Visit note: regional plant-hire firm, roadside and bank mowing

They rent to councils and contractors who cut motorway banks, pond edges and dam faces. Today people do this on foot with brush cutters, and the firm wants them off the slope. It needs a radio-controlled, tracked petrol mower that the hirer steers from level ground. We would build 600 a year.

Hirers are new to the machine every week. They hit stones and kerbs and bring it back dirty. One depot mechanic with hand tools turns it round overnight, so blades and tracks must be quick to change.

What they ask for:

- Cut 800 mm wide, blades at 2,800 rpm. Cutting height set from the handset, from 30 mm or lower up to at least 160 mm.
- Work on slopes of 40 degrees, in any direction. Banks are up to 30 m from foot to crest, driven up and down.
- At least 3 km/h. If power or radio is lost, it must stop and stay where it is.
- Radio range of 150 m in the open.
- One hour's mowing at full engine load on one filling.
- It must take the engine they already stock: 452 cc, about 9 kW, vertical shaft of 25.4 mm with a 6.35 mm key, four M10 foot holes on a 254 mm circle, electric start. Electrics at 24 V, to suit their chargers.
- To fit their trailers: no more than 1,300 mm long, 1,350 mm wide and 700 mm high, and under 275 kg.
- It stands outdoors all year and is rinsed with a garden hose after each hire.

## Design

**What a 40 degree bank asks for**

I size the drive at the mass limit. Up a 40 degree bank, with rolling resistance taken as a tenth of the load on the ground, 275 kg needs 275 × 9.81 × (0.643 + 0.077) = 1.94 kN. A ten-tooth sprocket on a 60 mm track pitch has a working radius of 95.5 mm, so each side needs 93 N m. I choose a 24 V, 1 kW brushless gearmotor per track, with 32:1 reduction, rated at 94 N m and 94 rpm. That gives 94 × 0.6 m = 56 m/min, or 3.4 km/h. Turning on the slope takes more than the rating, and the 230 N m peak is there for it, for 5 s at a time.

Hydraulic motors would also do it. But I want the engine on the moving deck, and then pressure hoses would have to follow it. Electric drive sends only leads across, and a spring brake on each motor closes when current fails. To hold 275 kg, each brake needs 83 / 32 = 2.6 N m at the motor.

**Where the cutter goes**

A deck ahead of the tracks would cut clean ground first. But the deck is 924 mm long and the idler centres are 888 mm apart, which together exceed the 1,300 mm limit. So the deck hangs between the tracks. The width follows: 876 mm over the side plates, then 16 mm and a 148 mm track on each side, 1,204 mm in all. The price is a strip of about 200 mm on each side of the cut that the machine covers but doesn't mow.

The engine could stay in the frame and drive a blade spindle by belt, but that belt would have to follow the whole height range. I bolt the engine to the deck and put the blades on its own shaft. A belt-driven alternator on the same bed, 28 V and 1.5 kW, then keeps a fixed centre distance.

The lift now carries the engine too, about 82 kg by estimate. Four 160 mm arms hold the deck level as a parallelogram, and tie rods link the front crank to the rear ones. The actuators push on levers of 69 mm. Their moment arm falls to 58 mm at full stroke, so the worst case, on a slope that brings the arms level, is 804 N × 160 / 58 = 2.22 kN. One 1,500 N actuator fails that; two need 1.11 kN each. Their 70 mm stroke moves the blades from 21 to 180 mm in 12 s, and self-locking screws hold the height.

The crank hubs turn on dry bushes, on studs whose 13.95 mm spigots stand in 14 mm holes reamed after welding. Welding pulls the frame, and four pivots out of line would bind. Each arm has 2 mm of side play at its deck lug.

**Blades that meet stones**

A fixed bar to full radius would send every stone into the crankshaft. I use an 8 mm S355 carrier with two swinging blades pivoted at 290 mm, which fold back when they hit, and a fixed straight blade across it. Each swinging blade weighs about 0.22 kg with its centre at 0.33 m, and at 293 rad/s it pulls with 6.4 kN. That sizes its shouldered bolt. The blades are 450 HB wear steel, laser-cut and ground, and come off from below with spanners.

On one rotor, the 800 mm cut and 2,800 rpm fix the tip speed at 117 m/s. The ANSI B71 limit is 96.5 m/s, which would mean about 2,300 rpm. So two staggered 420 mm rotors, also with swinging blades and belted to the engine on the deck, must replace the single one: with 40 mm of overlap they cut 800 mm, at 293 × 0.21 = 62 m/s. Their mass has to be checked against the lift and the 275 kg, and their spindles and belt against the room under the engine.

**A frame for 600 a year**

At this volume I want no press tools. The body is laser-cut, folded and MIG-welded: 4 mm S355 side plates and track beams, and a 2 mm control box that ties the sides at the rear. A skid turn tries to rack the frame. The plates are narrow at the nose, so a 12 × 46 mm rail runs inside each one, and a 30 × 30 × 4 mm tube is welded between the rails at the front. Folds keep an inside radius of one thickness, and the side plate's top fold has a relief at each end.

Each track runs on two 152 mm idlers and two 128 mm rollers, without springs, which is acceptable at walking pace. Wheels and sprockets are sand-cast steel with 2 degrees of draft, then machined; 4,800 wheels a year justify patterns. All wheels share one hub, with two sealed 6204 bearings. The idler axles sit in slots with threaded rods on both beam faces. They have 23 mm of outward take-up at each end, and run inward to let a track be levered on.

The hood is 2 mm sheet rolled to a 640 mm radius. With its ten bolts out, it still stands on two wedges and on the rails' ends, so one person can remove it.

**Fuel and current on a tilt**

The tank lies across the machine and holds 7.6 × 11.6 × 64 cm = 5.6 L. A single outlet would run dry when its end is uphill, so there is one at each end. Their hoses meet in a tee low on the deck, and each hangs in a U for the lift's travel.

Two 12 V, 20 Ah batteries cover what the alternator can't. A steady climb draws about 100 A against 54 A charged. Over 30 m, 32 s, that costs 0.4 Ah.

The electrics sit behind a panel on a foam seal, squeezed from 6 to 4 mm, with drains in the gutter outside it. Leads leave through sealed glands. Those to the starter and alternator end on terminals, the others in keyed plugs. The lift's two leads and the lamps' hang in clips along the side plates.

**Assembly and service**

The frame is welded, reamed and coated. Wheels, gearmotors and cranks follow. Engine, alternator and belt are built on their bed, the bed is bolted to the deck, and the frame is lowered over it and pinned at four arms. Then come actuators, tie rods, tracks, tank, electrics and hood. The belt is changed through a hatch under the deck, once the cutter and its hub are off.

**Check against the brief**

- Cut 800 mm at 2,800 rpm: missed. The single rotor does both, but only with its tips at 117 m/s, above the ANSI limit, until the two rotors replace it.
- Cutting height: met with the single rotor, 21 to 180 mm; the two rotors must keep their blades at its level.
- 40 degrees, torque: 93 of 94 N m at 275 kg, with an assumed rolling resistance. That is too thin to call met, so a sustained climb is to be tested, above all in soft ground.
- 40 degrees, sideways: met when standing. The tracks bear to about 595 mm from the middle, so the centre of gravity could be 709 mm up, and the whole machine is 605 mm high. Tipping backward on a climb, grip, turning on the slope and the engine's oil supply at that tilt are to be tested. The engine's maker must first give its tilt limit: if that is under 40 degrees, the lubrication must change.
- 30 m up: met for the batteries' charge. 30 m down: missed at full speed. At 275 kg, about 1.4 kW comes back at the sprockets and perhaps three quarters of it reaches the brake resistor. Its 20 kJ is used up after some 17 m; then the machine stops on its brakes. Long descents must be taken in stages until a larger resistor takes them without help from friction or losses: 275 × 9.81 × 0.643 × 30 m = 52 kJ each time, at 52 / 32 = 1.6 kW, and with climbs between, 52 / 64 = 0.81 kW on average. Its cooling has to be worked out, and the driver's chopper checked for that power.
- Speed: met, 3.4 km/h.
- Stop and hold on lost power or radio: to be tested, once the gearmotor is specified with a brake torque above the 2.6 N m; its data name none yet.
- Radio range: to be tested, with a handset still to be chosen. The antenna stands 33 mm above the box.
- One hour a filling: 9 kW at 0.35 kg/kWh burns 4.2 L/h, so about 1.3 h; to be tested on a slope, where some fuel stays in the tank.
- The stocked engine: its foot and shaft fit, on four 11 mm holes at 254 mm and in 25.4 mm bores with 6.35 mm keyways. The starter drawn is for 24 V; the firm must still say if theirs is, and a 12 V one must be exchanged.
- 24 V: met, by two 12 V batteries in series. The depot's charger plugs into a capped socket on the control panel, behind a 10 A fuse, because a clip that slips behind the panel can short the batteries and burn someone. The plug for the charger's lead comes with the machine. It charges with the isolator on, and a bridge in the plug makes the main board keep the drive, lift, starter and ignition off, because the mechanic may be at the blades meanwhile.
- Size: met, 1,155 × 1,204 × 605 mm. Mass: about 250 kg by estimate, before the two rotors, clutch-brake, larger resistor and skids; to be weighed on the first machine.
- Blades and tracks changed with hand tools: met as drawn, with hexagon bolts on the blades and idlers that run in about 50 mm, until their rims meet the beam, to slacken a track; how quickly is to be tested.
- Stones and kerbs: not shown. The fixed blade still takes blows out to 280 mm, so the two rotors must have swinging blades only. The skirt ends 12 mm below the blades, so thrown stones are to be tested, as are runs into a kerb.
- Rain and hose: to be tested. The fan's vent slots would stand open to the jet, so a 2 mm steel cowl covers them on each side, closed above and at its sides. Two screws free it when the filter is due. A jet from below is the weak spot that remains; if it gets in, the cowl needs a baffle across its mouth.

One more hazard and one defect stay open. There is no blade clutch or brake, so the blades coast after the engine stops, for an estimated 10 to 15 s. An electric clutch-brake that grips when its current fails must stop them; how fast is to be tested, and whether the crankshaft has room for it between the alternator's belt and the two rotors is to be checked. The deck has no float or skids, and at its lowest the skirt is 9 mm off the ground, so it will scalp humps. It must get skids, and slots at the actuators' rod pins that let it ride up on them.

Four changes are not in the model that follows, and I hold its release for them: the rotors, clutch-brake, resistor and floating deck.

design.py (build123d, millimetres) builds the pieces and their assembly, and ends with product, the parts list, where each made piece names the folder of its shop programs. Its other words: bodies: what moves as one, the first standing still; joins: how the copies of a body hold; joints: a tree, each at 0 in the pose drawn; loops: pins that close a linkage; couples: gears, screws, belts and cables; cables: drawn only; order: each copy with the way it comes from, and how far; show: about six seconds of the product at work; yearly: how many are made in a year; spec: the ratings, loads, sizes and flows of such a product; drives: what moves each axis. Part 1 of 4:

FILE: design.py
"""Remote-control tracked slope mower, 452 cc, 800 mm cut. x forward, y to the left, z up."""

import math

from build123d import *


RIGHT, LEFT = SIDES = ENDS = (-1, 1)
UP, DOWN, AHEAD, BACK = (0, 0, 1), (0, 0, -1), (1, 0, 0), (-1, 0, 0)
ON_BASE = (Align.CENTER, Align.CENTER, Align.MIN)
HANGING = (Align.CENTER, Align.CENTER, Align.MAX)

# Stock
SHEET, PLATE, THICK_PLATE = 2, 4, 8
SHEET_R, PLATE_R = 2 * SHEET, 2 * PLATE  # outside radii of the bends
TUBE_WALL, TUBE_R = 2, 3
CLEAR = {3: 3.2, 4: 4.5, 5: 5.5, 6: 6.6, 8: 9, 10: 11, 12: 13.5}
PITCH = {3: 0.5, 4: 0.7, 5: 0.8, 6: 1, 8: 1.25, 10: 1.5, 12: 1.75}
THREAD_RUN_OUT = 4
EDGE_BREAK = 0.3  # on cut edges that a hand meets

# Body
BODY_Y = 438  # outer face of a side plate
INNER_Y = BODY_Y - PLATE
TOP_Z, SILL_Z, CHIN_Z, SHELF_Z = 572, 325, 266, 136
TAIL_X, TAIL_LEAN = -543, 4
BOX_X, BOX_Z = -408, 259  # front face and underside of the control box
NOSE_X, NOSE_Z = 524, 284
SHELF_X = (-406, 438)
FLANGE_END_X, FLANGE_W, FLANGE_LIP = 118, 34, 24
WINDOWS = (
    ((-386, 530, 20), (-339, 530, 14), (-294, 436, 8), (-333, 398, 8), (-381, 426, 14)),
    ((-255, 530, 16), (-157, 530, 18), (-202, 432, 10), (-251, 445, 12)),
    ((-86, 531, 20), (93, 531, 24), (93, 487, 24), (-161, 393, 10), (-179, 413, 10)),
    ((93, 410, 22), (93, SILL_Z, 6), (-165, SILL_Z, 8), (-165, 353, 8)),
    ((197, SILL_Z, 12), (197, 439, 10), (250, 457, 40), (266, 523, 12), (385, 483, 480), (491, 423, 10), (491, 341, 6), (473, SILL_Z, 6)),
)
TIE_HOLES = ((-385, 554, 8), (449, 294, 10))
VENT, VENT_SLOTS, VENT_R, VENT_W = (-470, 443), 18, (19, 34), (3.2, 6.4)
FAN, FAN_T, FAN_PITCH = 80, 25, 71.5
COWL_W, COWL_DEEP, COWL_TOP, COWL_LOW, COWL_SCREW = 108, 28, 56, -66, (40, 63)  # heights and screws from the vent's middle
ISOLATOR = (-468, 526)
RAIL_X, RAIL_H, RAIL_T = (-160, 492), 46, 12
RAIL_Y = INNER_Y - RAIL_T
NOSE_TUBE, NOSE_WALL, NOSE_TUBE_R, NOSE_TUBE_X, NOSE_TUBE_Z = 30, 4, 6, 472, 300  # between the rails, welded to them all round
GUSSET_T, GUSSET_TOP = 10, 308
BESIDE_TRACK = 6  # ribs, gear case and screw heads stand no further out of the side plate: 10 is left to the track's edge
END_GUSSET_X, MID_GUSSET_X = (-396, 422), (-148, 128)

# Hood
HOOD_X, HOOD_TOP, HOOD_LIP = 126, 578, 26
CROWN_X, HOOD_R, HOOD_SWEEP = 140, 640, 35
KNEE_X = CROWN_X + HOOD_R * math.tan(math.radians(HOOD_SWEEP / 2))
BROW_Z = HOOD_TOP - (NOSE_X - KNEE_X) * math.tan(math.radians(HOOD_SWEEP))
DIAMONDS = (  # corners: degrees round the hood, distance from the middle
    ((1.4, 372), (4.6, 268), (11.4, 215), (8.2, 310)),
    ((14.3, 288), (16.8, 213), (21.9, 174), (19.5, 250)),
    ((26.1, 224), (28.1, 167), (32.7, 132), (30.6, 186)),
)
LINER_T, LINER_W, LINER_Y, LINER_SWEEP = 0.8, 280, 252, 34.5
CHEEK_W, HOOD_BOLT_EDGE, HOOD_BOLT_ANGLES, NOSE_BOLT_Z = 27, 14, (2.8, 17.6, 30.2), (420, 306)
LAMP_Y, LAMP_Z, LAMP_W, LAMP_H, LAMP_BASE, LAMP_DEEP, LAMP_STUDS = 212, 352, 138, 76, 8, 26, 90
NOSE_HOLE_Z = 340
HOOD_GAP = 0.5  # to each side plate, 0.34 once coated; the sawn nose tube and the rails set their distance, and the bolts spring the cheeks out to them
HOOD_Y = INNER_Y - HOOD_GAP
REST_AT, REST, REST_T, REST_PLAY, CHEEK_TOE = (200, 554), (14, 22, 12), 6, 0.5, 14  # unbolted, the hood sits on two wedges (top, base, height) and on the rails' ends

# Control box; "down" is measured along the leaning tail from its top edge
TAIL_LENGTH = (TOP_Z - BOX_Z) / math.cos(math.radians(TAIL_LEAN))
OPENING_H = 276  # between the box's lips
POST, POST_GAP = 20, 0.5  # the weld fills the gap at each end of a post
POST_LENGTH = OPENING_H - 2 * POST_GAP
PANEL_RECESS, PANEL_GAP = 6, 1
SEAL_W, SEAL_T, SEAL_FITTED = 15, 6, 4  # foam round the panel: width, free and squeezed
SEAT_DEEP = PANEL_RECESS + SHEET + SEAL_FITTED  # rails and stiles make a closed seat for it, welded all round
PANEL_RAIL_W, PANEL_RAIL_T, PANEL_RAIL_L, SEAT_H, STILE_W = 40, 6, 2 * (INNER_Y - POST), 309.2, 18
PANEL_DOWN = TAIL_LENGTH / 2 - (SEAT_DEEP + PANEL_RAIL_T / 2) * math.tan(math.radians(TAIL_LEAN))  # the panel's middle: its seat stands midway between roof and floor
TOP_LIP, FLOOR_LIP = PANEL_DOWN - OPENING_H / 2, TAIL_LENGTH - PANEL_DOWN - OPENING_H / 2
SCREW_PITCH = (376, 254)
PANEL_SCREWS = [(k * SCREW_PITCH[0], PANEL_DOWN + e * SCREW_PITCH[1] / 2) for e in ENDS for k in (-1, 0, 1)]
METER, METER_HOLE, PILOT, STOP = (281, 106), (58, 30), (177, 106), (75, 106)
BUTTONS = [(128 + 103 * k, 211) for k in range(3)]
CHARGER = (372, 248)
PANEL_HOLE = 22.3  # standard 22 mm control hole
WALL_X, FLOOR_Z = BOX_X - SHEET, BOX_Z + SHEET  # inner faces
BATTERY, MAT_T = (77, 181, 167), 3  # 12 V 20 Ah case on a rubber mat
BATTERY_X, BATTERY_Z = WALL_X - BATTERY[0] / 2, FLOOR_Z + MAT_T
STRAP_W, STRAP_FOOT, STRAP_LIP, STRAP_BOLT_Y, STRAP_SLOT = 42, 34, 26, 202, 4
PAD_T, PAD_FITTED = 6, 4  # foam under the strap, free and squeezed
STRAP_X, STRAP_H = WALL_X - BATTERY[0] + STRAP_W / 2, MAT_T + BATTERY[2] + PAD_FITTED + SHEET
DRIVER, DRIVER_STUDS = (-275, 412), (84, 180)  # y, z on the front wall
CONTACTOR, BREAKER, FUSES, RECEIVER, GEAR_STUDS = (-120, 490), (0, 498), (110, 500), (350, 335), 64
EARTH_BAR, EARTH_STUDS, EARTH_PITCH = (-202, 470), 104, 17
RESISTOR_AT, RESISTOR, RESISTOR_STUDS = (-460, -305), (60, 165, 30), 150  # x, y on the floor
BOARD_AT, BOARD, BOARD_T, STANDOFF = (305, 430), (170, 100), 1.6, 10
BOARD_HOLES = [(80 * k, 45 * e) for k in (-1, 0, 1) for e in ENDS]
TERMINAL_Y, TERMINALS = 43, {"supply": 62, "contactor": 46, "stop": 31, "engine": 14, "lamps": -16, "right lift": -36, "left lift": -56}  # along the board's upper edge
PLUG_Y, PLUGS = -42, {"receiver": 58, "driver": 44, "fan": 31, "panel": 15, "charger": -66}  # along its lower edge
LOOM, ENGINE_LOOM = (368, 538), (250, 300)  # y, z where the looms leave the box
GLANDS = [(s * LOOM[0], LOOM[1]) for s in SIDES] + [ENGINE_LOOM]
GLAND_D, GLAND_THREAD, GLAND_OUT, GLAND_AF, GLAND_NUT_H = 40, 13, 28, 50, 7  # M40 x 1.5
LOOM_WAYS = {"motor": (0, 7, 14), "sensor": (-9, -4, 6), "lamp": (9, -4, 6), "lift": (0, -10, 6)}  # holes of a gland's seal: outward, up, lead's diameter
ENGINE_WAYS = {"starter plus": (1, 10, 8), "starter minus": (2, -10, 8), "engine": (11, 0, 6), "charge plus": (-9, 3, 6), "charge minus": (-9, -6, 6)}
POWER_SOCKET, SIGNAL_SOCKET = (32, 1.5, 16, 46), (12, 1, 12, 34)  # keyed round connectors: thread, pitch, length, length of the plug
ANTENNA, ANTENNA_STUD, ANTENNA_H = (320, 548), 10, 57  # y, z on the front wall: it stands behind the filler and a quarter wave above the box
DRAIN_Y, DRAIN_D = 150, 5.5  # in the gutter between the floor's lip and the lower rail
CABLE_BEND = 4  # a lead's bending radius in diameters
CLIP_BASE, CLIP_BORE, CLIP_OUT, LEAD_SPREAD = 18, 13, 12, 3.1  # cable clips
RUN_Z, RUN_CLIPS, DROP_X, DROP_CLIP_Z = 540, (-297, -120, 80), 128, 480  # the leads along the side plate
CHEEK_TURNS, CHEEK_CLIPS, CHEEK_LEAD, NOSE_CLIP = (3, 17, 31), (10, 24), (10, 14.7), (400, 394)  # the lamp's lead: degrees round the hood, depth at a turn and at a clip, y and z

# Fuel tank
TANK_SECTION, TANK_LENGTH, TANK_TOP, TANK_EAR_T = (80, 120), 640, 480, 3
TANK_X, TANK_Z = BOX_X + TANK_EAR_T + TANK_SECTION[0] / 2, TANK_TOP - TANK_SECTION[1] / 2
TANK_EAR, TANK_STUD_Y, TANK_STUD_PITCH = (70, 100), 345, 70
SPIGOT_PLAY = 0.2
NECK_Y, NECK_D, NECK_BORE, NECK_H, NECK_SPIGOT, NECK_THREAD, NECK_THREAD_L = 286, 50, 40, 74, 45, 48, 20
OUTLET_Y, OUTLET_D, OUTLET_H, OUTLET_SPIGOT = 295, 22, 14, 16  # one outlet at each end
TAP_TAIL_H, TAP_REACH = 16, 30  # each tap's tail points outward
FEED_LOOP = 60  # from there its hose rolls in a U down to the deck: 520 long, on R 40 or more at every cutting height
TEE_X, TEE_UP, TEE_REACH = -365, 16, 28  # both outlets meet low on the deck: on a bank the downhill leg keeps the tee flooded, to 1% of the tank at 30 degrees and 13% at 45

# Running gear
TRACK_Y, TRACK_W, TRACK_PITCH, TRACK_LINKS = 528, 148, 60, 40
TRACK_T, TREAD_H, CORD_DEPTH, SAG_R = 12, 26, 5.5, 3000  # depths from the face that the wheels run on
GUIDE_Y, GUIDE_H, POCKET_W = 26.5, 26, 16  # the wheels run on a rail of 8 at each side of the pockets
BEAM_X, BEAM_TOP, BEAM_W, BEAM_H, BEAM_DECK, BEAM_LENGTH = 30, 144, 90, 76, 880, 976
IDLER_D, ROLLER_D, IDLER_SPAN, ROLLER_SPAN = 152, 128, 888, 270
IDLER_Z, ROLLER_Z = TREAD_H + IDLER_D / 2, TREAD_H + ROLLER_D / 2
WHEEL_SLOT, IDLER_NOTCH_X, TENSION_SLOT = (135, 38), 318, (368, 467)
RIM_W, RIM_T, WEB_T, WHEEL_HUB_D, WHEEL_HUB_L, WHEEL_SHOULDER_D = 32, 8, 12, 62, 58, 41
BEARING, BEARING_SEAT = (20, 47, 14), 46.98  # 6204-2RS in an N7 seat
CIRCLIP_GROOVE = (49.5, 1.85)  # DIN 472, 47 x 1.75
SPACER, SPACER_LEAD = (26.9, 3.2, 17.8), 0.8  # tube, wall, length; its chamfer. Three and two bearings are 0.6 under the beam's inside
BEARING_Z = SPACER[2] / 2 + BEARING[2]  # outer face of a bearing from the wheel's middle
AXLE_D, AXLE_L, AXLE_TAP = 19.98, 81, 26
LUG_X, LUG_T, LUG_W, LUG_H, TENSION_OUT = 320, 6, 28, 30, 17
YOKE_W, YOKE_TAIL, YOKE_REACH, TENSION_ROD = 34, 18, 32, 130
SPROCKET_X, SPROCKET_Z, SPROCKET_TEETH = -252, 276, 10
SPROCKET_ROOT, SPROCKET_TIP, TOOTH_T, TOOTH_BASE, TOOTH_TOP = 90, 102, 12, 26, 11
SPROCKET_HUB_D, SPROCKET_HUB = 56, (-30, 16)
SPROCKET_WINDOWS, SPROCKET_WINDOW_R, SPROCKET_WINDOW = 4, 55, (50, 32)
SHAFT_D, SHAFT_KEY, SHAFT_KEYWAY = 25, (8, 7, 40), 3.3  # DIN 6885
MOTOR_UP, MOTOR_D, MOTOR_SPIGOT, MOTOR_L, BRAKE_L, GEAR_FLANGE_T = 66, 110, 112, 150, 36, 14
MOTOR_SOCKETS = ((14, POWER_SOCKET), (-26, SIGNAL_SOCKET))  # above the motor's axis
GEAR_BOLTS = [(s * x, z) for x, z in ((66, 14), (42, -54)) for s in SIDES]  # from the output shaft
DRAFT = 2

# Deck lift
PIVOT_X, PIVOT_Z = (396, -20), 303  # front, rear
ARM_L, ARM_DROOP, ARM_END_R = 160, 3, 15
ARM = (-ARM_L * math.cos(math.radians(ARM_DROOP)), -ARM_L * math.sin(math.radians(ARM_DROOP)))
LEVER_T, LEVER_PIN, LEVER_TOP, LEVER_R = 6, (6, 69), (40, 105), 25
HUB_D, HUB_L, CROSS_TUBE_D = 32, 82, 22
BUSH, BUSH_TIGHT = (22, 25, 20, 32, 1.5), 0.04  # bore, seat, length, flange, wall; its oversize in the seat
HUB_Y = RAIL_Y - 2.5  # outer end of a crank hub; the sawn cross tube is flush with it and sets the front crank's width
OUTER_LEVER_Y, INNER_LEVER_Y, ARM_Y = 416, 388, 344  # middle planes
LUG_PLAY = 2  # between an arm and its lug; the pin has more, so on a bank the downhill arms take the side load
DECK_LUG_Y = ARM_Y - THICK_PLATE - LUG_PLAY
CLEVIS_PIN, WASHER_M12 = (12, 30, 20, 4, 3.2, 24.5), (24, 13, 2.5)  # ISO 2341 B: diameter, length, head, its height, cross hole, its place
STUD_D, STUD_L, HEX_AF, HEX_H = 21.85, HUB_L + 5, 30, 7
PILOT_HOLE, STUD_PILOT, STUD_RELIEF, STUD_TAP = 14, (13.95, 6), (10.5, 20), 48  # the stud's spigot stands in a hole reamed after welding; its thread begins deep, for a long bolt
ACTUATOR_AT, ACTUATOR_Y, ACTUATOR_CLOSED, STROKE = (206, 345), 402, 153, 70
ROD_PIN = (PIVOT_X[0] + LEVER_PIN[0], PIVOT_Z + LEVER_PIN[1])
ACTUATOR_OUT = math.dist(ACTUATOR_AT, ROD_PIN) - ACTUATOR_CLOSED
ACTUATOR_RISE = math.degrees(math.atan2(ROD_PIN[1] - ACTUATOR_AT[1], ROD_PIN[0] - ACTUATOR_AT[0]))
BRACKET_W, BRACKET_EAR, BRACKET_BACK, BRACKET_DROP = 40, 13, 22, ACTUATOR_AT[1] - SILL_Z + RAIL_H
CLEVIS_HOLE, LEVER_HOLE, HANGER_HOLE = 10.3, 10.2, 12.3  # for shoulder screws of 10 and clevis pins of 12
TIE_Y, TIE_D, TIE_THREAD, TIE_SPACER = 368, 12, 30, (15, 10.5, 10)
ROD_END_H, ROD_END_BALL, ROD_END_ENGAGED = 43, 14, 16
TIE_LENGTH = PIVOT_X[0] - PIVOT_X[1] - 2 * (ROD_END_H - ROD_END_ENGAGED)

# Deck and cutter
ENGINE_X, DECK_Z, DECK_DEPTH, DECK_Y, DECK_REACH, DECK_R, SKIRT_T = 48, 172, 66, 420, 462, 860, 3
SKIRT_HOLE, SKIRT_HOLE_DROP, SKIRT_PAIRS, SKIRT_PAIR_PITCH, SKIRT_PAIR = 8, 32, 6, 112, 43
DECK_LUG_BASE = 70
HATCH_X, HATCH, COVER_LAP, COVER_HOLE = -128, (446, 190), 28, 60  # the way to the belt; x from the crankshaft
COVER_BOLTS = [(HATCH_X + 200 * k, s * 110) for k in (-1, 0, 1) for s in SIDES]
BED_H, BED_W, BED_FOOT, BED_X = 38, 260, 38, (-378, 140)  # x from the crankshaft
BED_Z = DECK_Z + BED_H
BED_BOLTS = [(x, s * 152) for x in (-340, -180, 110) for s in SIDES]
ENGINE_BOLT_CIRCLE, ENGINE_PILOT = 254, 70  # the engine's standard foot
ENGINE_BOLTS = [(ENGINE_BOLT_CIRCLE / 2 * math.cos(math.radians(a)), ENGINE_BOLT_CIRCLE / 2 * math.sin(math.radians(a))) for a in (45, 135, 225, 315)]
CRANK_D, CRANK_KEY, CRANK_L, CRANK_SHOULDER, CRANK_THREAD = 25.4, 6.35, 76, 6, 11.11  # 1 inch shaft, 7/16-20 UNF
ENGINE_PULLEY, ALTERNATOR_PULLEY, BELT_CENTRES, BELT_DROP, PULLEY_W, PULLEY_HUB_L = 140, 80, 265.4, 21, 20, 28  # A 850 belt
ALTERNATOR_X, ALTERNATOR_EARS = ENGINE_X - BELT_CENTRES, 156
BELT_FITTING, BELT_TAKE_UP = 18, 30  # the alternator's travel in and out
TAIL_PIPE, TAIL_PIPE_D, TAIL_PIPE_HOLE = (215, 185), 28, 40  # the exhaust goes through the deck into the cutter's blast
BLADE_HUB_D, BLADE_HUB_L, BLADE_FLANGE_D, BLADE_FLANGE_T, BLADE_HUB_FILLET, BLADE_BOLT_SQUARE = 48, 46, 98, 12, 3, 50
BLADE_HUB_Z = BED_Z - CRANK_SHOULDER - PULLEY_HUB_L - BLADE_HUB_L
CUT, CARRIER_W, SWING_R, SWING_W, STRAIGHT_L, BLADE_T = 800, 80, 290, 60, 560, 4
BEVEL_L, BEVEL_ANGLE, BEVEL_LAND = 80, 25, 0.5
SWING_REACH = CUT / 2 - SWING_R - 1
SWING_PIN, SWING_PLAY, BLADE_BOLT_L = 20, 0.4, 25
BLADE_PILOT = 11.5  # centres the cutter on the crankshaft's bolt
BLADE_Z = BLADE_HUB_Z - THICK_PLATE - BLADE_T  # the cutting height

# Standard fasteners
FLANGE_BOLT = {5: (8, 5.4, 11.8, 1), 6: (10, 6.6, 14.2, 1.1), 8: (13, 8.1, 18, 1.2), 10: (15, 9.2, 22.3, 1.5)}  # DIN 6921: flats, height, flange, its edge
FLANGE_NUT = {5: (8, 5, 11.8, 1), 6: (10, 6, 14.2, 1.1), 8: (13, 8, 17.9, 1.2)}  # DIN 6923
NUT = {4: (7, 3.2, 5), 8: (13, 6.8, 9.2), 10: (16, 8.4, 11.4), 12: (18, 10.8, 14.4)}  # flats, height, height with a nylon insert
WELD_NUT, WELD_NUT_HOLE = (14, 6.5, 0.9), 10.5  # DIN 929 M8: flats, height, pilot; the pilot's hole
CUP_BOLT = (30, 18, 4.8, 8.4, 3)  # ISO 8678 M8: length, head, its height, square neck, its depth
BUTTON_SCREW = (10, 17.5, 5.5, 21.9, 2, 6)  # ISO 7380-2 M10: thread, dome, height, flange, its height, socket
SPLIT_PIN = (2.8, 20, 5.6, 60)  # ISO 1234, 3.2 x 20: over both legs, length, eye, opening of each leg
PAN_HEAD = {3: (5.6, 2.4), 4: (8, 3.1), 5: (9.5, 3.7)}
SHOULDER_SCREW = {10: (8, 13, 16, 7, 5)}  # ISO 7379: thread, its length, head, its height, socket


# ---------------------------------------------------------------- sketches and places


def polar(radius, angle, centre=(0, 0)):
    return centre[0] + radius * math.cos(math.radians(angle)), centre[1] + radius * math.sin(math.radians(angle))


def bearing_to(a, b):
    return math.degrees(math.atan2(b[1] - a[1], b[0] - a[0]))


def outline(*corners):
    """A closed outline; a corner's third number is its radius."""
    with BuildSketch() as sketch:
        Polygon(*[corner[:2] for corner in corners], align=None)
        for x, y, radius in sorted((corner for corner in corners if len(corner) == 3), key=lambda corner: corner[2]):
            fillet(sketch.vertices().sort_by_distance((x, y, 0))[0], radius)
    return sketch.sketch


def inset(line, depth):
    """The line that runs at a depth to the right of another."""
    ways = [bearing_to(a, b) for a, b in zip(line, line[1:])]
    result = []
    for corner, before, after in zip(line, ways[:1] + ways, ways + ways[-1:]):
        turn = (after - before + 180) % 360 - 180
        point = polar(depth / math.cos(math.radians(turn / 2)), before + turn / 2 - 90, corner)
        result.append((*point, corner[2] + math.copysign(depth, turn)) if len(corner) == 3 else point)
    return result


def folded(thickness, *line):
    """The section of a folded sheet that lies to the right of a line."""
    return outline(*line, *reversed(inset(line, thickness)))


def wrapped(*circles):
    """The outline that a string takes round circles (x, y, radius), given anticlockwise."""
    with BuildSketch() as sketch:
        points = []
        for a, b in zip(circles, circles[1:] + circles[:1]):
            normal = bearing_to(a, b) - math.degrees(math.acos((a[2] - b[2]) / math.dist(a[:2], b[:2])))
            points += [polar(a[2], normal, a), polar(b[2], normal, b)]
        Polygon(*points, align=None)
        for x, y, radius in circles:
            with Locations((x, y)):
                Circle(radius)
    return sketch.sketch


def cut_edges(blank, holes=False, over=0):
    """Where the two skins of a sheet piece meet the cut: with its round holes or without, and only edges over a length."""
    beside = {}
    for face in blank.faces():
        for edge in face.edges():
            beside.setdefault(edge, []).append(face)
    skins, edges = list(blank.faces().sort_by(SortBy.AREA)[-2:]), ShapeList()
    for skin in skins:
        for edge in skin.edges():
            other = next(face for face in beside[edge] if face != skin)
            if other.normal_at(edge @ 0.5).dot(skin.normal_at(edge @ 0.5)) < 0.999:
                edges.append(edge)
            elif other not in skins:  # the skin goes on round a bend
                skins.append(other)
    return edges.filter_by(lambda edge: (holes or not edge.is_closed) and edge.length > over)


def at(x, y, z, way=UP, across=None):
    """A place whose z axis points along way."""
    return Location(Plane((x, y, z), x_dir=across or ((0, -way[0], 0) if way[0] else AHEAD), z_dir=way))


def sideways(side, x, y, z, way=1):
    """A place on one side of the machine whose z axis points outward, or inward."""
    return at(x, side * y, z, (0, side * way, 0), (-side * way, 0, 0))


def upright(x, y, z):
    """The place of a flat piece that stands fore and aft."""
    return at(x, y, z, (0, -1, 0))


def tail(down, deep=0):
    """x and z of a point in the leaning tail face, or at a depth behind it."""
    return polar(deep, -TAIL_LEAN, polar(down, 270 - TAIL_LEAN, (TAIL_X, TOP_Z)))


TAIL_WAY = (-math.cos(math.radians(TAIL_LEAN)), 0, math.sin(math.radians(TAIL_LEAN)))


def on_tail(y, down, deep=PANEL_RECESS):
    x, z = tail(down, deep)
    return at(x, y, z, TAIL_WAY, (0, -1, 0))


def on_wall(y, z, out=0):
    """A place on the control box's front wall, facing the panel."""
    return at(WALL_X - out, y, z, BACK, (0, -1, 0))


def on_hood(angle, deep=0):
    return polar(HOOD_R - deep, 90 - angle, (CROWN_X, HOOD_TOP - HOOD_R))


def square(centre, across, high):
    return [(centre[0] + a * across / 2, centre[1] + b * high / 2) for b in ENDS for a in ENDS]


HOOD_BOLTS = [on_hood(angle, HOOD_BOLT_EDGE) for angle in HOOD_BOLT_ANGLES] + [(NOSE_X - HOOD_BOLT_EDGE, z) for z in NOSE_BOLT_Z]
FAN_SCREWS = square(VENT, FAN_PITCH, FAN_PITCH)
COWL_SCREWS = [(VENT[0] + e * COWL_SCREW[0], VENT[1] + COWL_SCREW[1]) for e in ENDS]
WALL_STUDS = square(DRIVER, *DRIVER_STUDS) + [(y + s * GEAR_STUDS / 2, z) for y, z in (CONTACTOR, BREAKER, FUSES, RECEIVER) for s in SIDES] + [(EARTH_BAR[0], EARTH_BAR[1] + e * EARTH_STUDS / 2) for e in ENDS]
FLOOR_STUDS = [(RESISTOR_AT[0], RESISTOR_AT[1] + s * RESISTOR_STUDS / 2) for s in SIDES]
DRAINS = [(tail(TAIL_LENGTH, (SHEET + SEAT_DEEP) / 2)[0], s * DRAIN_Y) for s in SIDES]
TANK_STUDS = square((0, TANK_Z), 2 * TANK_STUD_Y, TANK_STUD_PITCH)
STANDOFFS = [(BOARD_AT[0] + y, BOARD_AT[1] + z) for y, z in BOARD_HOLES]
WHEELS = [(s, BEAM_X + e * span / 2, z) for span, z in ((IDLER_SPAN, IDLER_Z), (ROLLER_SPAN, ROLLER_Z)) for s in SIDES for e in ENDS]
TENSIONERS = [(s, e, face) for s in SIDES for e in ENDS for face in SIDES]
CRANKS = [(s, x) for x in PIVOT_X for s in SIDES]


# ---------------------------------------------------------------- frame


def make_right_side_plate(deburred=True):
    flange_root, relief = TOP_Z - PLATE_R, TOP_Z - PLATE_R - PLATE
    with BuildPart() as plate:
        with BuildSketch(Plane.XZ):
            add(outline(
                tail(TAIL_LENGTH), (TAIL_X, TOP_Z, 3), (BOX_X - PLATE, TOP_Z), (BOX_X - PLATE, relief, 1.5), (BOX_X, relief, 1.5), (BOX_X, flange_root),
                (FLANGE_END_X, flange_root), (FLANGE_END_X, relief, 1.5), (FLANGE_END_X + PLATE, relief, 1.5), (FLANGE_END_X + PLATE, HOOD_TOP, 4),
                (KNEE_X, HOOD_TOP, HOOD_R), (NOSE_X, BROW_Z, 6), (NOSE_X, CHIN_Z, 20), (SHELF_X[1], CHIN_Z, 32),
                (SHELF_X[1], SHELF_Z + PLATE), (SHELF_X[0], SHELF_Z + PLATE), (SHELF_X[0], 175, 40), (-442, BOX_Z, 55)))
            for window in WINDOWS:
                add(outline(*window), mode=Mode.SUBTRACT)
            with Locations(VENT):
                Circle(PLATE / 2, mode=Mode.SUBTRACT)
                with PolarLocations(0, VENT_SLOTS):
                    add(wrapped(*[(r, 0, w / 2) for r, w in zip(VENT_R, VENT_W)]), mode=Mode.SUBTRACT)
            holes = [
                (COWL_SCREWS, 4),  # M4
                (FAN_SCREWS, CLEAR[4]), (HOOD_BOLTS, CLEAR[8]), ([(x, PIVOT_Z) for x in PIVOT_X], PILOT_HOLE),
                ([(SPROCKET_X + x, SPROCKET_Z + z) for x, z in GEAR_BOLTS], CLEAR[10]), ([(SPROCKET_X, SPROCKET_Z + MOTOR_UP)], MOTOR_SPIGOT + 0.6),
                *[([hole[:2]], hole[2]) for hole in TIE_HOLES]]
            for places, diameter in holes:
                with Locations(*places):
                    Circle(diameter / 2, mode=Mode.SUBTRACT)
        extrude(amount=-PLATE)
        top_rail = folded(PLATE, (0, relief), (0, TOP_Z, PLATE_R), (FLANGE_W, TOP_Z, PLATE_R), (FLANGE_W, TOP_Z - FLANGE_LIP))
        extrude(Plane.YZ.offset(BOX_X) * top_rail, FLANGE_END_X - BOX_X)
        shelf = folded(PLATE, (PLATE, SHELF_Z + PLATE_R), (PLATE, SHELF_Z - PLATE, PLATE_R), (BODY_Y - TRACK_Y + BEAM_W / 2, SHELF_Z - PLATE))
        extrude(Plane.YZ.offset(SHELF_X[0]) * shelf, SHELF_X[1] - SHELF_X[0])
        if deburred:
            chamfer(cut_edges(plate.part), EDGE_BREAK)
    return plate.part


def make_left_side_plate(deburred=True):
    with BuildPart() as plate:
        add(make_right_side_plate(deburred))
        mirror(about=Plane.XZ, mode=Mode.REPLACE)
        with BuildSketch(Plane.XZ), Locations(ISOLATOR):
            Circle(PANEL_HOLE / 2)
        extrude(amount=PLATE, mode=Mode.SUBTRACT)
    return plate.part


def make_chassis_rail():
    with BuildPart() as rail:
        with BuildSketch():
            with Locations((RAIL_X[0], 0)):
                Rectangle(RAIL_X[1] - RAIL_X[0], RAIL_H, align=(Align.MIN, Align.MAX))
            with Locations(*[(x, PIVOT_Z - SILL_Z) for x in PIVOT_X]):
                Circle(PILOT_HOLE / 2, mode=Mode.SUBTRACT)
        extrude(amount=RAIL_T / 2, both=True)
    return rail.part


def make_track_beam(deburred=True):
    flat_w, flange_h = BEAM_W - 2 * PLATE_R, BEAM_H - PLATE_R
    with BuildPart() as beam:
        channel = folded(PLATE, (-BEAM_W / 2, -BEAM_H), (-BEAM_W / 2, 0, PLATE_R), (BEAM_W / 2, 0, PLATE_R), (BEAM_W / 2, -BEAM_H))
        extrude(Plane.YZ * channel, BEAM_DECK / 2, both=True)
        with BuildSketch(*[Plane.XZ.offset(s * (BEAM_W - PLATE) / 2) for s in SIDES]), Locations((0, flange_h / 2 - BEAM_H)):
            SlotOverall(BEAM_LENGTH, flange_h)
        extrude(amount=PLATE / 2, both=True)
        with BuildSketch():
            with GridLocations(ROLLER_SPAN, 0, 2, 1):
                SlotOverall(*WHEEL_SLOT)
            with GridLocations(BEAM_DECK, 0, 2, 1):
                SlotOverall(BEAM_DECK - 2 * IDLER_NOTCH_X, WHEEL_SLOT[1])
            with PolarLocations(0, 2), Locations((262, -flat_w / 3)):
                Circle(4)  # drain
        extrude(amount=-PLATE, mode=Mode.SUBTRACT)
        with BuildSketch(Plane.XZ):
            with Locations((0, ROLLER_Z - BEAM_TOP)), GridLocations(ROLLER_SPAN, 0, 2, 1):
                Circle(CLEAR[10] / 2)
            with Locations((0, IDLER_Z - BEAM_TOP)), GridLocations(sum(TENSION_SLOT), 0, 2, 1):
                SlotCenterToCenter(TENSION_SLOT[1] - TENSION_SLOT[0], CLEAR[10])
        extrude(amount=BEAM_W, both=True, mode=Mode.SUBTRACT)
        if deburred:
            chamfer(cut_edges(beam.part, holes=True, over=20), EDGE_BREAK)
    return beam.part


def gusset(toe, knee):
    """A rib from the side plate to the beam; above the knee it is slim enough to pass the track."""
    step, rise, top = TRACK_Y - BEAM_W / 2 - BODY_Y, BEAM_TOP - SHELF_Z, GUSSET_TOP - SHELF_Z
    with BuildPart() as rib:
        extrude(outline((0, 6), (6, 0), (step, 0), (step, rise), (toe, rise), (toe, rise + 3), (BESIDE_TRACK, knee, 30), (BESIDE_TRACK, top - 8), (0, top)), GUSSET_T / 2, both=True)
    return rib.part


def make_end_gusset():
    return gusset(56, 38)


def make_mid_gusset():
    return gusset(66, 104)


def make_tension_lug():
    with BuildPart() as lug:
        with BuildSketch():
            add(outline((-LUG_W / 2, 0), (-LUG_W / 2, LUG_H, 10), (LUG_W / 2, LUG_H, 10), (LUG_W / 2, 0)))
            with Locations((0, TENSION_OUT)):
                Circle(CLEAR[10] / 2, mode=Mode.SUBTRACT)
        extrude(amount=LUG_T / 2, both=True)
    return lug.part


def make_actuator_bracket():
    half = BRACKET_W / 2
    with BuildPart() as bracket:
        fork = folded(PLATE, (BRACKET_EAR, -half), (-BRACKET_BACK, -half, PLATE_R), (-BRACKET_BACK, half, PLATE_R), (BRACKET_EAR, half))
        extrude(Plane.XY.offset(-BRACKET_DROP) * fork, BRACKET_DROP + BRACKET_EAR)
        fillet(bracket.edges().filter_by(Axis.Y).group_by(Axis.X)[-1], 8)
        Cylinder(CLEVIS_HOLE / 2, BRACKET_W, rotation=(90, 0, 0), mode=Mode.SUBTRACT)
    return bracket.part


def square_tube(size, length, wall=TUBE_WALL, radius=TUBE_R):
    with BuildPart() as tube:
        with BuildSketch():
            RectangleRounded(size, size, radius)
            offset(amount=-wall, mode=Mode.SUBTRACT)
        extrude(amount=length / 2, both=True)
    return tube.part


def make_nose_tube():
    return square_tube(NOSE_TUBE, 2 * RAIL_Y, NOSE_WALL, NOSE_TUBE_R)


def make_box_post():
    return square_tube(POST, POST_LENGTH)


def make_control_box(deburred=True):
    with BuildPart() as box:
        section = folded(SHEET, tail(TOP_LIP), (TAIL_X, TOP_Z, SHEET_R), (BOX_X, TOP_Z, SHEET_R), (BOX_X, BOX_Z, SHEET_R), (*tail(TAIL_LENGTH), SHEET_R), tail(TAIL_LENGTH - FLOOR_LIP))
        extrude(Plane.XZ * section, INNER_Y, both=True)
        with BuildSketch(Plane.YZ.offset(WALL_X)):
            for places, diameter in ((WALL_STUDS, 5), (TANK_STUDS, 6), (STANDOFFS, 4.2), (GLANDS, GLAND_D + 0.5), ([ANTENNA], 12.5)):
                with Locations(*places):
                    Circle(diameter / 2)
        extrude(amount=SHEET, mode=Mode.SUBTRACT)
        with BuildSketch(Plane.XY.offset(BOX_Z)):
            for places, diameter in (([(STRAP_X, s * STRAP_BOLT_Y) for s in SIDES], CLEAR[6]), (FLOOR_STUDS, 5), (DRAINS, DRAIN_D)):
                with Locations(*places):
                    Circle(diameter / 2)
        extrude(amount=SHEET, mode=Mode.SUBTRACT)
        if deburred:  # the two lips; its ends are welded
            chamfer(cut_edges(box.part).group_by(SortBy.LENGTH)[-1], EDGE_BREAK)
    return box.part


def make_panel_rail():
    """Its origin is the panel's middle; its ears close the corners over the posts' ends."""
    edge, ear = SEAT_H / 2, (SEAT_H - OPENING_H) / 2
    with BuildPart() as rail:
        with BuildSketch():
            with Locations((0, edge)):
                Rectangle(PANEL_RAIL_L, PANEL_RAIL_W, align=(Align.CENTER, Align.MAX))
                Rectangle(2 * INNER_Y, ear, align=(Align.CENTER, Align.MAX))
            with Locations((0, SCREW_PITCH[1] / 2)), GridLocations(SCREW_PITCH[0], 0, 3, 1):
                Circle(5 / 2, mode=Mode.SUBTRACT)  # M5
        extrude(amount=-PANEL_RAIL_T)
    return rail.part


def make_panel_stile():
    with BuildPart() as stile:
        Box(STILE_W, SEAT_H - 2 * PANEL_RAIL_W, PANEL_RAIL_T, align=HANGING)
    return stile.part


def make_panel_seal():
    width, height = PANEL_RAIL_L - 4 * PANEL_GAP, SCREW_PITCH[1] + SEAL_W
    with BuildPart() as seal:
        with BuildSketch():
            Rectangle(width, height)
            Rectangle(width - 2 * SEAL_W, height - 2 * SEAL_W, mode=Mode.SUBTRACT)
            with GridLocations(*SCREW_PITCH, 3, 2):
                Circle(CLEAR[5] / 2, mode=Mode.SUBTRACT)
        extrude(amount=-SEAL_T)
    return seal.part


def make_control_panel():
    def seen(places):
        return [(-y, PANEL_DOWN - down) for y, down in places]

    with BuildPart() as panel:
        with BuildSketch():
            RectangleRounded(2 * (INNER_Y - POST - PANEL_GAP), OPENING_H - 2 * PANEL_GAP, 3)
            with Locations(*seen(PANEL_SCREWS)):
                Circle(CLEAR[6] / 2, mode=Mode.SUBTRACT)
            with Locations(*seen([PILOT, STOP, *BUTTONS, CHARGER])):
                Circle(PANEL_HOLE / 2, mode=Mode.SUBTRACT)
            with Locations(*seen([METER])):
                Rectangle(*METER_HOLE, mode=Mode.SUBTRACT)
        extrude(amount=-SHEET)
    return panel.part


# ---------------------------------------------------------------- hood

HOOD_LINE = [(HOOD_X, HOOD_TOP - HOOD_LIP), (HOOD_X, HOOD_TOP, SHEET_R), (KNEE_X, HOOD_TOP, HOOD_R), (NOSE_X, BROW_Z, SHEET_R), (NOSE_X, NOSE_Z)]


def make_hood(deburred=True):
    with BuildPart() as hood:
        extrude(Plane.XZ * folded(SHEET, *HOOD_LINE), HOOD_Y, both=True)
        for corners in DIAMONDS:
            middle = sum(angle for angle, _ in corners) / len(corners)
            centre = Location((CROWN_X, 0, HOOD_TOP - HOOD_R), (0, middle, 0))
            for s in SIDES:  # cut square to the sheet
                loft([centre * Pos(0, 0, radius) * outline(*[(radius * math.tan(math.radians(angle - middle)), s * y) for angle, y in corners])
                      for radius in (HOOD_R - 8, HOOD_R + 2)], mode=Mode.SUBTRACT)
        with BuildSketch(Plane.YZ.offset(NOSE_X)):
            with Locations((0, NOSE_HOLE_Z)):
                Circle(4)
            with Locations((0, LAMP_Z)), GridLocations(2 * LAMP_Y, 0, 2, 1):
                Circle(CLEAR[12] / 2)  # the lamp's socket
                with GridLocations(LAMP_STUDS, 0, 2, 1):
                    Circle(CLEAR[5] / 2)
        extrude(amount=-SHEET, mode=Mode.SUBTRACT)
        if deburred:
            chamfer(cut_edges(hood.part, holes=True), EDGE_BREAK)
    return hood.part


def rest_outline(play=0):
    top, base, height = REST
    return outline((-top / 2 - play, 0), (-base / 2 - play, -height), (base / 2 + play, -height), (top / 2 + play, 0))


def make_hood_rest():
    with BuildPart() as rest:
        extrude(rest_outline(), REST_T / 2, both=True)
    return rest.part


def make_hood_cheek():
    line = [(CROWN_X - 4, HOOD_TOP), HOOD_LINE[2], (NOSE_X, BROW_Z), (NOSE_X, NOSE_Z + 6)]
    outer, inner = inset(line, SHEET), inset(line, CHEEK_W)
    heel, sole = NOSE_X - CHEEK_W, SILL_Z
    toe = [(heel, sole), (heel - CHEEK_TOE, sole, 2), (heel - CHEEK_TOE, sole + 8, 4), (heel, sole + 20, 4)]
    with BuildPart() as cheek:
        with BuildSketch():
            add(outline(*outer[:2], (*outer[2], SHEET_R), outer[3], (*inner[3], 6), *toe, (*inner[2], 10), *inner[1::-1]))
            with Locations(*HOOD_BOLTS):
                Circle(WELD_NUT_HOLE / 2, mode=Mode.SUBTRACT)
            with Locations(REST_AT):
                add(rest_outline(REST_PLAY), mode=Mode.SUBTRACT)
        extrude(amount=PLATE / 2, both=True)
    return cheek.part


def make_hood_liner():
    radius = HOOD_R - SHEET
    with BuildPart() as liner:
        with BuildSketch(Plane.XZ), Locations((radius - LINER_T, 0)):
            Rectangle(LINER_T, LINER_W, align=(Align.MIN, Align.CENTER))
        revolve(axis=Axis.Z, revolution_arc=LINER_SWEEP)
    return liner.part


def keyed_socket(size):
    d, _, length, _ = size
    with BuildPart() as socket:
        Cylinder(d / 2, length, align=ON_BASE)
        with Locations((0, 0, length)):
            Cylinder(d / 2 - 2, length / 2, align=HANGING, mode=Mode.SUBTRACT)
            with Locations((d / 2 - 2, 0, 0)):
                Box(3, d / 6, length / 2, align=HANGING)  # key
    return socket.part


def make_plug(size):
    """Its origin is the mouth of its socket."""
    d, _, socket_l, length = size
    ring_l = socket_l - 4
    with BuildPart() as plug:
        revolve(Plane.XZ * outline((0, 0), (d / 2, 0), (d / 2, -ring_l), (0.62 * d, -ring_l), (0.62 * d, 4), (d / 2, 4), (d / 2, length - ring_l - 10), (d / 3, length - ring_l), (0, length - ring_l)), Axis.Z)
    return plug.part


def make_lamp_base():
    socket = keyed_socket(SIGNAL_SOCKET)
    with BuildPart() as base:
        with BuildSketch():
            RectangleRounded(LAMP_W, LAMP_H, 22)
        extrude(amount=LAMP_BASE)
        fillet(base.edges().group_by(Axis.Z)[-1], 2.5)
        with GridLocations(LAMP_STUDS, 0, 2, 1):
            Cylinder(5 / 2, 12, align=HANGING)
        add(socket.rotate(Axis.X, 180))
    return base.part


def make_lamp_surround():
    with BuildPart() as surround:
        with BuildSketch(Plane.XY.offset(LAMP_BASE)):
            RectangleRounded(LAMP_W - 9, LAMP_H - 9, 17)
        extrude(amount=LAMP_DEEP - LAMP_BASE, taper=4)
        fillet(surround.edges().group_by(Axis.Z)[-1], 4)
        with BuildSketch():
            RectangleRounded(LAMP_W - 36, LAMP_H - 26, 8)
        extrude(amount=LAMP_DEEP, mode=Mode.SUBTRACT)
    return surround.part


def make_lamp_lens():
    with BuildPart() as lens:
        with BuildSketch(Plane.XY.offset(LAMP_BASE)):
            RectangleRounded(LAMP_W - 36, LAMP_H - 26, 8)
        extrude(amount=LAMP_DEEP - LAMP_BASE)
        with Locations((0, 0, LAMP_DEEP)), GridLocations(0, 15, 1, 3):
            Cylinder(2, LAMP_W - 46, rotation=(0, 90, 0), mode=Mode.SUBTRACT)
    return lens.part


# ---------------------------------------------------------------- running gear


def track_path():
    """The face that the wheels run on, from the middle of the sprocket's wrap: (centre, radius, outward direction at start and at end) of each arc."""
    sprocket, (rear, front) = (SPROCKET_X, SPROCKET_Z), [(BEAM_X + e * IDLER_SPAN / 2, IDLER_Z) for e in ENDS]
    idler, span = IDLER_D / 2, math.dist(front, sprocket)
    to_front, to_sprocket = SAG_R + idler, SAG_R + SPROCKET_ROOT
    leave = bearing_to(front, sprocket) - math.degrees(math.acos((to_front**2 + span**2 - to_sprocket**2) / (2 * to_front * span)))
    sag = polar(to_front, leave, front)
    arrive = bearing_to(sprocket, sag)
    fall = bearing_to(sprocket, rear) % 360 - math.degrees(math.acos((SPROCKET_ROOT - idler) / math.dist(sprocket, rear)))
    middle = (arrive + fall) / 2
    return [(sprocket, SPROCKET_ROOT, middle, fall), (rear, idler, fall, 270), (front, idler, -90, leave), (sag, -SAG_R, leave, arrive), (sprocket, SPROCKET_ROOT, arrive, middle)]


TRACK_PATH = track_path()
SPROCKET_TURN = TRACK_PATH[0][2]


def track_places(phase):
    """One place a link, spaced along the steel cords: x along the run, z out of it."""
    runs = []
    for (centre, radius, start, end), (onward, next_radius, _, _) in zip(TRACK_PATH, TRACK_PATH[1:] + TRACK_PATH[:1]):
        runs.append((abs((radius + CORD_DEPTH) * math.radians(end - start)), centre, centre, radius, start, end))
        a, b = polar(radius, end, centre), polar(next_radius, end, onward)
        runs.append((math.dist(a, b), a, b, 0, end, end))
    places = []
    for link in range(TRACK_LINKS):
        distance = (link + phase) * sum(run[0] for run in runs) / TRACK_LINKS
        for length, a, b, radius, start, end in runs:
            if distance <= length:
                break
            distance -= length
        share = distance / length
        angle = start + (end - start) * share
        x, z = polar(radius, angle, [p + (q - p) * share for p, q in zip(a, b)])
        places.append(Location((x, 0, z), (0, 90 - angle, 0)))
    return places


def make_track():
    edge = TRACK_W / 2
    half = [(38, 0), (edge, 6), (edge, TRACK_T), (19, TRACK_T), (14, TRACK_T + 5), (1, TRACK_T + 5), (0.6, TRACK_T + 6)]  # the mould's seam runs along the middle
    block = [(11, 10), (11, 25), (22, 32), (22, 48), (13, 55), (16, edge - 1)]
    with BuildPart() as tread:
        extrude(Plane.XY.offset(TRACK_T - 3) * outline(*block, *[(-x, y) for x, y in reversed(block)]), TREAD_H - TRACK_T + 3, taper=15)
    with BuildPart() as guides:
        with BuildSketch(Plane.XY.offset(2)), GridLocations(0, 2 * GUIDE_Y, 1, 2):
            Rectangle(26, 19)
        extrude(amount=-GUIDE_H - 2, taper=10)
    with BuildPart() as pocket:
        extrude(Plane.XZ * outline((-20, -5), (20, -5), (12, TRACK_T + 2), (-12, TRACK_T + 2)), POCKET_W / 2, both=True)
    with BuildPart() as track:
        with BuildLine(Plane.XZ) as path:
            arcs = [ThreePointArc(*[polar(radius, a, centre) for a in (start, (start + end) / 2, end)]) for centre, radius, start, end in TRACK_PATH]
            for a, b in zip(arcs[:2], arcs[1:3]):
                Line(a @ 1, b @ 0)
        start = Plane(track_places(0)[0])
        sweep(Plane(start.origin, start.y_dir, start.x_dir) * outline(*half, *[(-y, z) for y, z in reversed(half)]), path.wire())
        with Locations(*track_places(0.25), *[place * Rot(0, 0, 180) for place in track_places(0.75)]):
            add(tread.part)
        with Locations(*track_places(0.5)):
            add(guides.part)
        with Locations(*track_places(0)):
            add(pocket.part, mode=Mode.SUBTRACT)
        split(bisect_by=Plane.XY)  # the tread flattens on the ground
    return track.part


def wheel_section(hub_d, hub, rim_r):
    """Half the section of a cast wheel, from the axis out to the rim's edges, with draft from its middle plane."""
    lean = math.tan(math.radians(DRAFT))
    low, high = [
        [(0, end), (hub_d / 2 - lean * (abs(end) - WEB_T / 2), end), (hub_d / 2, s * WEB_T / 2, 4),
         (rim_r - RIM_T - lean * (RIM_W - WEB_T) / 2, s * WEB_T / 2, 4), (rim_r - RIM_T, s * RIM_W / 2, 1.5), (rim_r, s * RIM_W / 2)]
        for s, end in zip(SIDES, hub)]
    return low, high[::-1]


def wheel(diameter):
    low, high = wheel_section(WHEEL_HUB_D, (-WHEEL_HUB_L / 2, WHEEL_HUB_L / 2), diameter / 2)
    with BuildPart() as part:
        revolve(Plane.XZ * outline(*low, *high), Axis.Z)
        Cylinder(WHEEL_SHOULDER_D / 2, WHEEL_HUB_L, mode=Mode.SUBTRACT)
        with Locations((0, 0, -BEARING_Z)):
            Cylinder(BEARING_SEAT / 2, WHEEL_HUB_L, align=ON_BASE, mode=Mode.SUBTRACT)
        chamfer(part.faces().sort_by(Axis.Z)[-1].inner_wires()[0].edges(), 1)
        with Locations((0, 0, BEARING_Z)):
            Cylinder(CIRCLIP_GROOVE[0] / 2, CIRCLIP_GROOVE[1], align=ON_BASE, mode=Mode.SUBTRACT)
    return part.part


def make_idler():
    return wheel(IDLER_D)


def make_road_roller():
    return wheel(ROLLER_D)


def make_wheel_axle():
    with BuildPart() as axle:
        Cylinder(AXLE_D / 2, AXLE_L)
        chamfer(axle.edges().filter_by(GeomType.CIRCLE), 1)
        with Locations(at(0, 0, AXLE_L / 2), at(0, 0, -AXLE_L / 2, DOWN)):
            Hole(10 / 2, AXLE_TAP)  # M10
    return axle.part


def ring(outside, bore, length):
    with BuildPart() as part:
        Cylinder(outside / 2, length, align=ON_BASE)
        Cylinder(bore / 2, length, align=ON_BASE, mode=Mode.SUBTRACT)
    return part.part


def make_wheel_spacer():
    with BuildPart() as spacer:
        add(ring(SPACER[0], SPACER[0] - 2 * SPACER[1], SPACER[2]))
        chamfer(spacer.edges().filter_by(GeomType.CIRCLE).group_by(SortBy.RADIUS)[-1], SPACER_LEAD)
    return spacer.part


def make_tension_yoke():
    with BuildPart() as yoke:
        extrude(Plane.XZ * folded(PLATE, (YOKE_TAIL, 0), (-YOKE_REACH, 0, PLATE_R), (-YOKE_REACH, LUG_H)), YOKE_W / 2, both=True)
        fillet(yoke.edges().filter_by(Axis.Z).group_by(Axis.X)[-1], 14)
        fillet(yoke.edges().filter_by(Axis.X).group_by(Axis.Z)[-1], 8)
        Cylinder(CLEAR[10] / 2, PLATE, align=ON_BASE, mode=Mode.SUBTRACT)
        with Locations(at(-YOKE_REACH, 0, TENSION_OUT, AHEAD)):
            Cylinder(10 / 2, PLATE, align=ON_BASE, mode=Mode.SUBTRACT)  # M10
    return yoke.part

def sprocket_casting(stock=0):
    low, high = wheel_section(SPROCKET_HUB_D, (SPROCKET_HUB[0] - stock, SPROCKET_HUB[1] + stock), SPROCKET_ROOT - 0.5)
    root = SPROCKET_ROOT - 5
    with BuildPart() as casting:
        revolve(Plane.XZ * outline(*low, (SPROCKET_ROOT, 0), *high), Axis.Z)
        with BuildSketch(), PolarLocations(0, SPROCKET_TEETH):
            add(outline((root, -TOOTH_BASE / 2), (SPROCKET_TIP, -TOOTH_TOP / 2, 4), (SPROCKET_TIP, TOOTH_TOP / 2, 4), (root, TOOTH_BASE / 2)))
        extrude(amount=TOOTH_T / 2, both=True, taper=DRAFT)
        fillet([edge for edge in casting.edges(Select.NEW) if abs(math.hypot(*tuple(edge @ 0.5)[:2]) - SPROCKET_ROOT) < 1 and abs((edge @ 0.5).Z) > 1], 2)
        with BuildSketch(), PolarLocations(SPROCKET_WINDOW_R, SPROCKET_WINDOWS, 45):
            SlotOverall(*SPROCKET_WINDOW, rotation=90)
        extrude(amount=RIM_W / 2, both=True, taper=-DRAFT, mode=Mode.SUBTRACT)
    return casting.part


def make_sprocket():
    with BuildPart() as sprocket:
        add(sprocket_casting())
        Hole(SHAFT_D / 2)
        chamfer(sprocket.faces().sort_by(Axis.Z)[0].inner_wires()[0].edges(), 1)
        Box(SHAFT_D / 2 + SHAFT_KEYWAY, SHAFT_KEY[0], 80, align=(Align.MIN, Align.CENTER, Align.CENTER), mode=Mode.SUBTRACT)
    return sprocket.part


# Bought gearmotor; its origin is on the output shaft, in the side plate's outer face
SHAFT_SHOULDER = TRACK_Y + SPROCKET_HUB[0] - BODY_Y
SHAFT_END = TRACK_Y + SPROCKET_HUB[1] - BODY_Y - 1
SHAFT_KEY_Z = (SHAFT_SHOULDER + SHAFT_END) / 2


def make_gearmotor_case():
    with BuildPart() as case:
        extrude(wrapped((0, 0, 62), (0, MOTOR_UP, 62)), BESIDE_TRACK)
        chamfer(case.edges().group_by(Axis.Z)[-1], 1.5)
        with BuildSketch():  # the bolts' flange lies inside the track's loop
            Circle(60)
            with Locations(*GEAR_BOLTS):
                Circle(15)
        extrude(amount=GEAR_FLANGE_T)
        extrude(wrapped((0, 0, 52), (0, MOTOR_UP, 15)), SHAFT_SHOULDER - 18)  # offset spur stage
        fillet(case.edges().group_by(Axis.Z)[-1], 5)
        Cylinder(28, SHAFT_SHOULDER - 2, align=ON_BASE)  # bearing and lip seal
        with Locations((0, MOTOR_UP, 0)):
            Cylinder(MOTOR_SPIGOT / 2, 12, align=HANGING)
        with Locations((0, 0, 10)):
            Cylinder(16.1, SHAFT_SHOULDER, align=ON_BASE, mode=Mode.SUBTRACT)
        with Locations(*GEAR_BOLTS):
            Hole(10 / 2)
    return case.part


def make_gearmotor_motor():
    with BuildPart() as motor:
        with Locations((0, MOTOR_UP, -12)):
            Cylinder(MOTOR_D / 2, MOTOR_L - 12, align=HANGING)
            with Locations((0, 0, -45)), PolarLocations(MOTOR_D / 2, 16):
                Box(8, 7, MOTOR_L - 67, align=HANGING, mode=Mode.SUBTRACT)  # cooling ribs
    return motor.part


def make_gearmotor_brake():
    sockets = [at(0, MOTOR_UP + up, -MOTOR_L - BRAKE_L, DOWN) * keyed_socket(size) for up, size in MOTOR_SOCKETS]
    with BuildPart() as brake:
        with Locations((0, MOTOR_UP, -MOTOR_L)):
            Cylinder(MOTOR_D / 2 - 3, BRAKE_L, align=HANGING)
        fillet(brake.edges().group_by(Axis.Z)[0], 6)
        add(sockets)
    return brake.part


def make_gearmotor_shaft():
    with BuildPart() as shaft:
        with Locations((0, 0, 10.2)):
            Cylinder(16, SHAFT_SHOULDER - 10.2, align=ON_BASE)
            Cylinder(SHAFT_D / 2 - 0.01, SHAFT_END - 10.2, align=ON_BASE)
        chamfer(shaft.edges().group_by(Axis.Z)[-1], 1)
        with Locations((0, 0, SHAFT_END)):
            Hole(10 / 2, 28)
        with BuildSketch(Plane.YZ.offset(SHAFT_D / 2 - 4)), Locations((0, SHAFT_KEY_Z)):
            SlotOverall(SHAFT_KEY[2], SHAFT_KEY[0], rotation=90)
        extrude(amount=5, mode=Mode.SUBTRACT)
    return shaft.part


# ---------------------------------------------------------------- deck lift


def make_crank_hub():
    with BuildPart() as hub:
        Cylinder(HUB_D / 2, HUB_L)
        Hole(BUSH[1] / 2)
        chamfer(hub.edges().filter_by(GeomType.CIRCLE), 0.5)
    return hub.part


def make_lift_lever():
    with BuildPart() as lever:
        with BuildSketch():
            add(wrapped((0, 0, LEVER_R), (*LEVER_TOP, LEVER_R - 3), (*LEVER_PIN, 14)))
            for place, diameter in (((0, 0), HUB_D + 0.2), (LEVER_TOP, CROSS_TUBE_D + 0.2), (LEVER_PIN, LEVER_HOLE)):
                with Locations(place):
                    Circle(diameter / 2, mode=Mode.SUBTRACT)
        extrude(amount=LEVER_T / 2, both=True)
    return lever.part


def make_lift_arm():
    with BuildPart() as arm:
        with BuildSketch():
            add(wrapped((0, 0, LEVER_R), (-ARM_L, 0, ARM_END_R)))
            for place, diameter in (((0, 0), HUB_D + 0.2), ((-ARM_L, 0), HANGER_HOLE)):
                with Locations(place):
                    Circle(diameter / 2, mode=Mode.SUBTRACT)
        extrude(amount=THICK_PLATE / 2, both=True)
    return arm.part


def make_cross_tube():
    with BuildPart() as tube:
        add(ring(CROSS_TUBE_D, CROSS_TUBE_D - 2 * TUBE_WALL, 2 * HUB_Y))
        chamfer(tube.edges().filter_by(GeomType.CIRCLE), EDGE_BREAK)
    return tube.part


def make_pivot_stud():
    with BuildPart() as stud:
        Cylinder(STUD_D / 2, STUD_L, align=ON_BASE)
        Cylinder(STUD_PILOT[0] / 2, STUD_L + STUD_PILOT[1], align=ON_BASE)
        chamfer(stud.edges().group_by(Axis.Z)[-1], 0.5)
        with BuildSketch():
            RegularPolygon(HEX_AF / 2, 6, major_radius=False)
        extrude(amount=-HEX_H)
        with Locations((0, 0, STUD_L + STUD_PILOT[1])):
            CounterBoreHole(10 / 2, STUD_RELIEF[0] / 2, STUD_RELIEF[1], STUD_TAP)  # M10
    return stud.part


def make_tie_rod():
    with BuildPart() as rod:
        Cylinder(TIE_D / 2, TIE_LENGTH - 2 * TIE_THREAD)
        Cylinder(10 / 2, TIE_LENGTH)  # M10
        chamfer(rod.edges().group_by(Axis.Z)[0] + rod.edges().group_by(Axis.Z)[-1], 1)
    return rod.part


def make_tie_spacer():
    return ring(*TIE_SPACER)


# Bought actuator; its origin is the rear pin, x runs along the rod and z is the pin's axis
GEARBOX_X, ACTUATOR_W, ACTUATOR_TUBE_END, ACTUATOR_MOTOR_UP, ACTUATOR_ROD_D = (15, 39), 38, 134, 46, 20
ACTUATOR_SOCKET = (GEARBOX_X[0], ACTUATOR_MOTOR_UP + 4, 0)


def make_actuator_housing():
    socket = at(*ACTUATOR_SOCKET, BACK) * keyed_socket(SIGNAL_SOCKET)
    with BuildPart() as housing:
        with BuildSketch():
            SlotCenterPoint((GEARBOX_X[0] / 2, 0), (0, 0), 22)
        extrude(amount=BRACKET_W / 2 - PLATE - 0.5, both=True)
        with BuildSketch(Plane.YZ.offset(GEARBOX_X[0])), Locations((ACTUATOR_MOTOR_UP / 2, 0)):
            RectangleRounded(ACTUATOR_MOTOR_UP + ACTUATOR_W, ACTUATOR_W, 10)
        extrude(amount=GEARBOX_X[1] - GEARBOX_X[0])
        with BuildSketch(Plane.YZ.offset(GEARBOX_X[1])):
            RectangleRounded(34, 34, 6)
            with GridLocations(16, 34, 2, 2):
                Rectangle(2.5, 3, mode=Mode.SUBTRACT)
        extrude(amount=ACTUATOR_TUBE_END - GEARBOX_X[1])
        with BuildSketch(Plane.YZ.offset(GEARBOX_X[1])), Locations((ACTUATOR_MOTOR_UP - 1, 0)):
            Circle(21)
        extrude(amount=ACTUATOR_TUBE_END - GEARBOX_X[1] - 8)
        add(socket)
        with Locations(at(GEARBOX_X[0] + 5, 0, 0, AHEAD)):
            Cylinder(ACTUATOR_ROD_D / 2 + 0.1, ACTUATOR_CLOSED, align=ON_BASE, mode=Mode.SUBTRACT)
        Hole(10.2 / 2)
    return housing.part


def make_actuator_cap():
    with BuildPart() as cap:
        with BuildSketch(Plane.YZ.offset(ACTUATOR_TUBE_END)):
            RectangleRounded(35, 35, 6)
            Circle(ACTUATOR_ROD_D / 2 + 0.1, mode=Mode.SUBTRACT)
        extrude(amount=4)
    return cap.part


def make_actuator_rod():
    with BuildPart() as rod:
        with Locations(at(ACTUATOR_ROD_D / 2, 0, 0, BACK)):
            Cylinder(ACTUATOR_ROD_D / 2, ACTUATOR_CLOSED - GEARBOX_X[0] + 4, align=ON_BASE)
        chamfer(rod.edges().group_by(Axis.X)[-1], 2)
        Hole(10.2 / 2)
    return rod.part


def make_rod_end_body():
    with BuildPart() as body:
        Cylinder(13, 10.5)
        fillet(body.edges().filter_by(GeomType.CIRCLE), 1.5)
        with Locations(at(ROD_END_H, 0, 0, BACK)):
            Cylinder(7.5, ROD_END_H - 11.3, align=ON_BASE)
        with BuildSketch(Plane.YZ.offset(ROD_END_H)):
            RegularPolygon(17 / 2, 6, major_radius=False)
        extrude(amount=-6.5)
        with Locations(at(ROD_END_H, 0, 0, AHEAD)):
            Hole(10 / 2, 20)
        Sphere(9.56, mode=Mode.SUBTRACT)
    return body.part


def make_rod_end_ball():
    with BuildPart() as ball:
        Sphere(9.53)
        Box(20, 20, ROD_END_BALL, mode=Mode.INTERSECT)
        Hole(10 / 2)
    return ball.part


# ---------------------------------------------------------------- deck and cutter


def deck_edge(y):
    """How far the deck plate reaches from the crankshaft at a distance from the middle."""
    return DECK_REACH - DECK_R + math.sqrt((DECK_R - SKIRT_T) ** 2 - y**2)
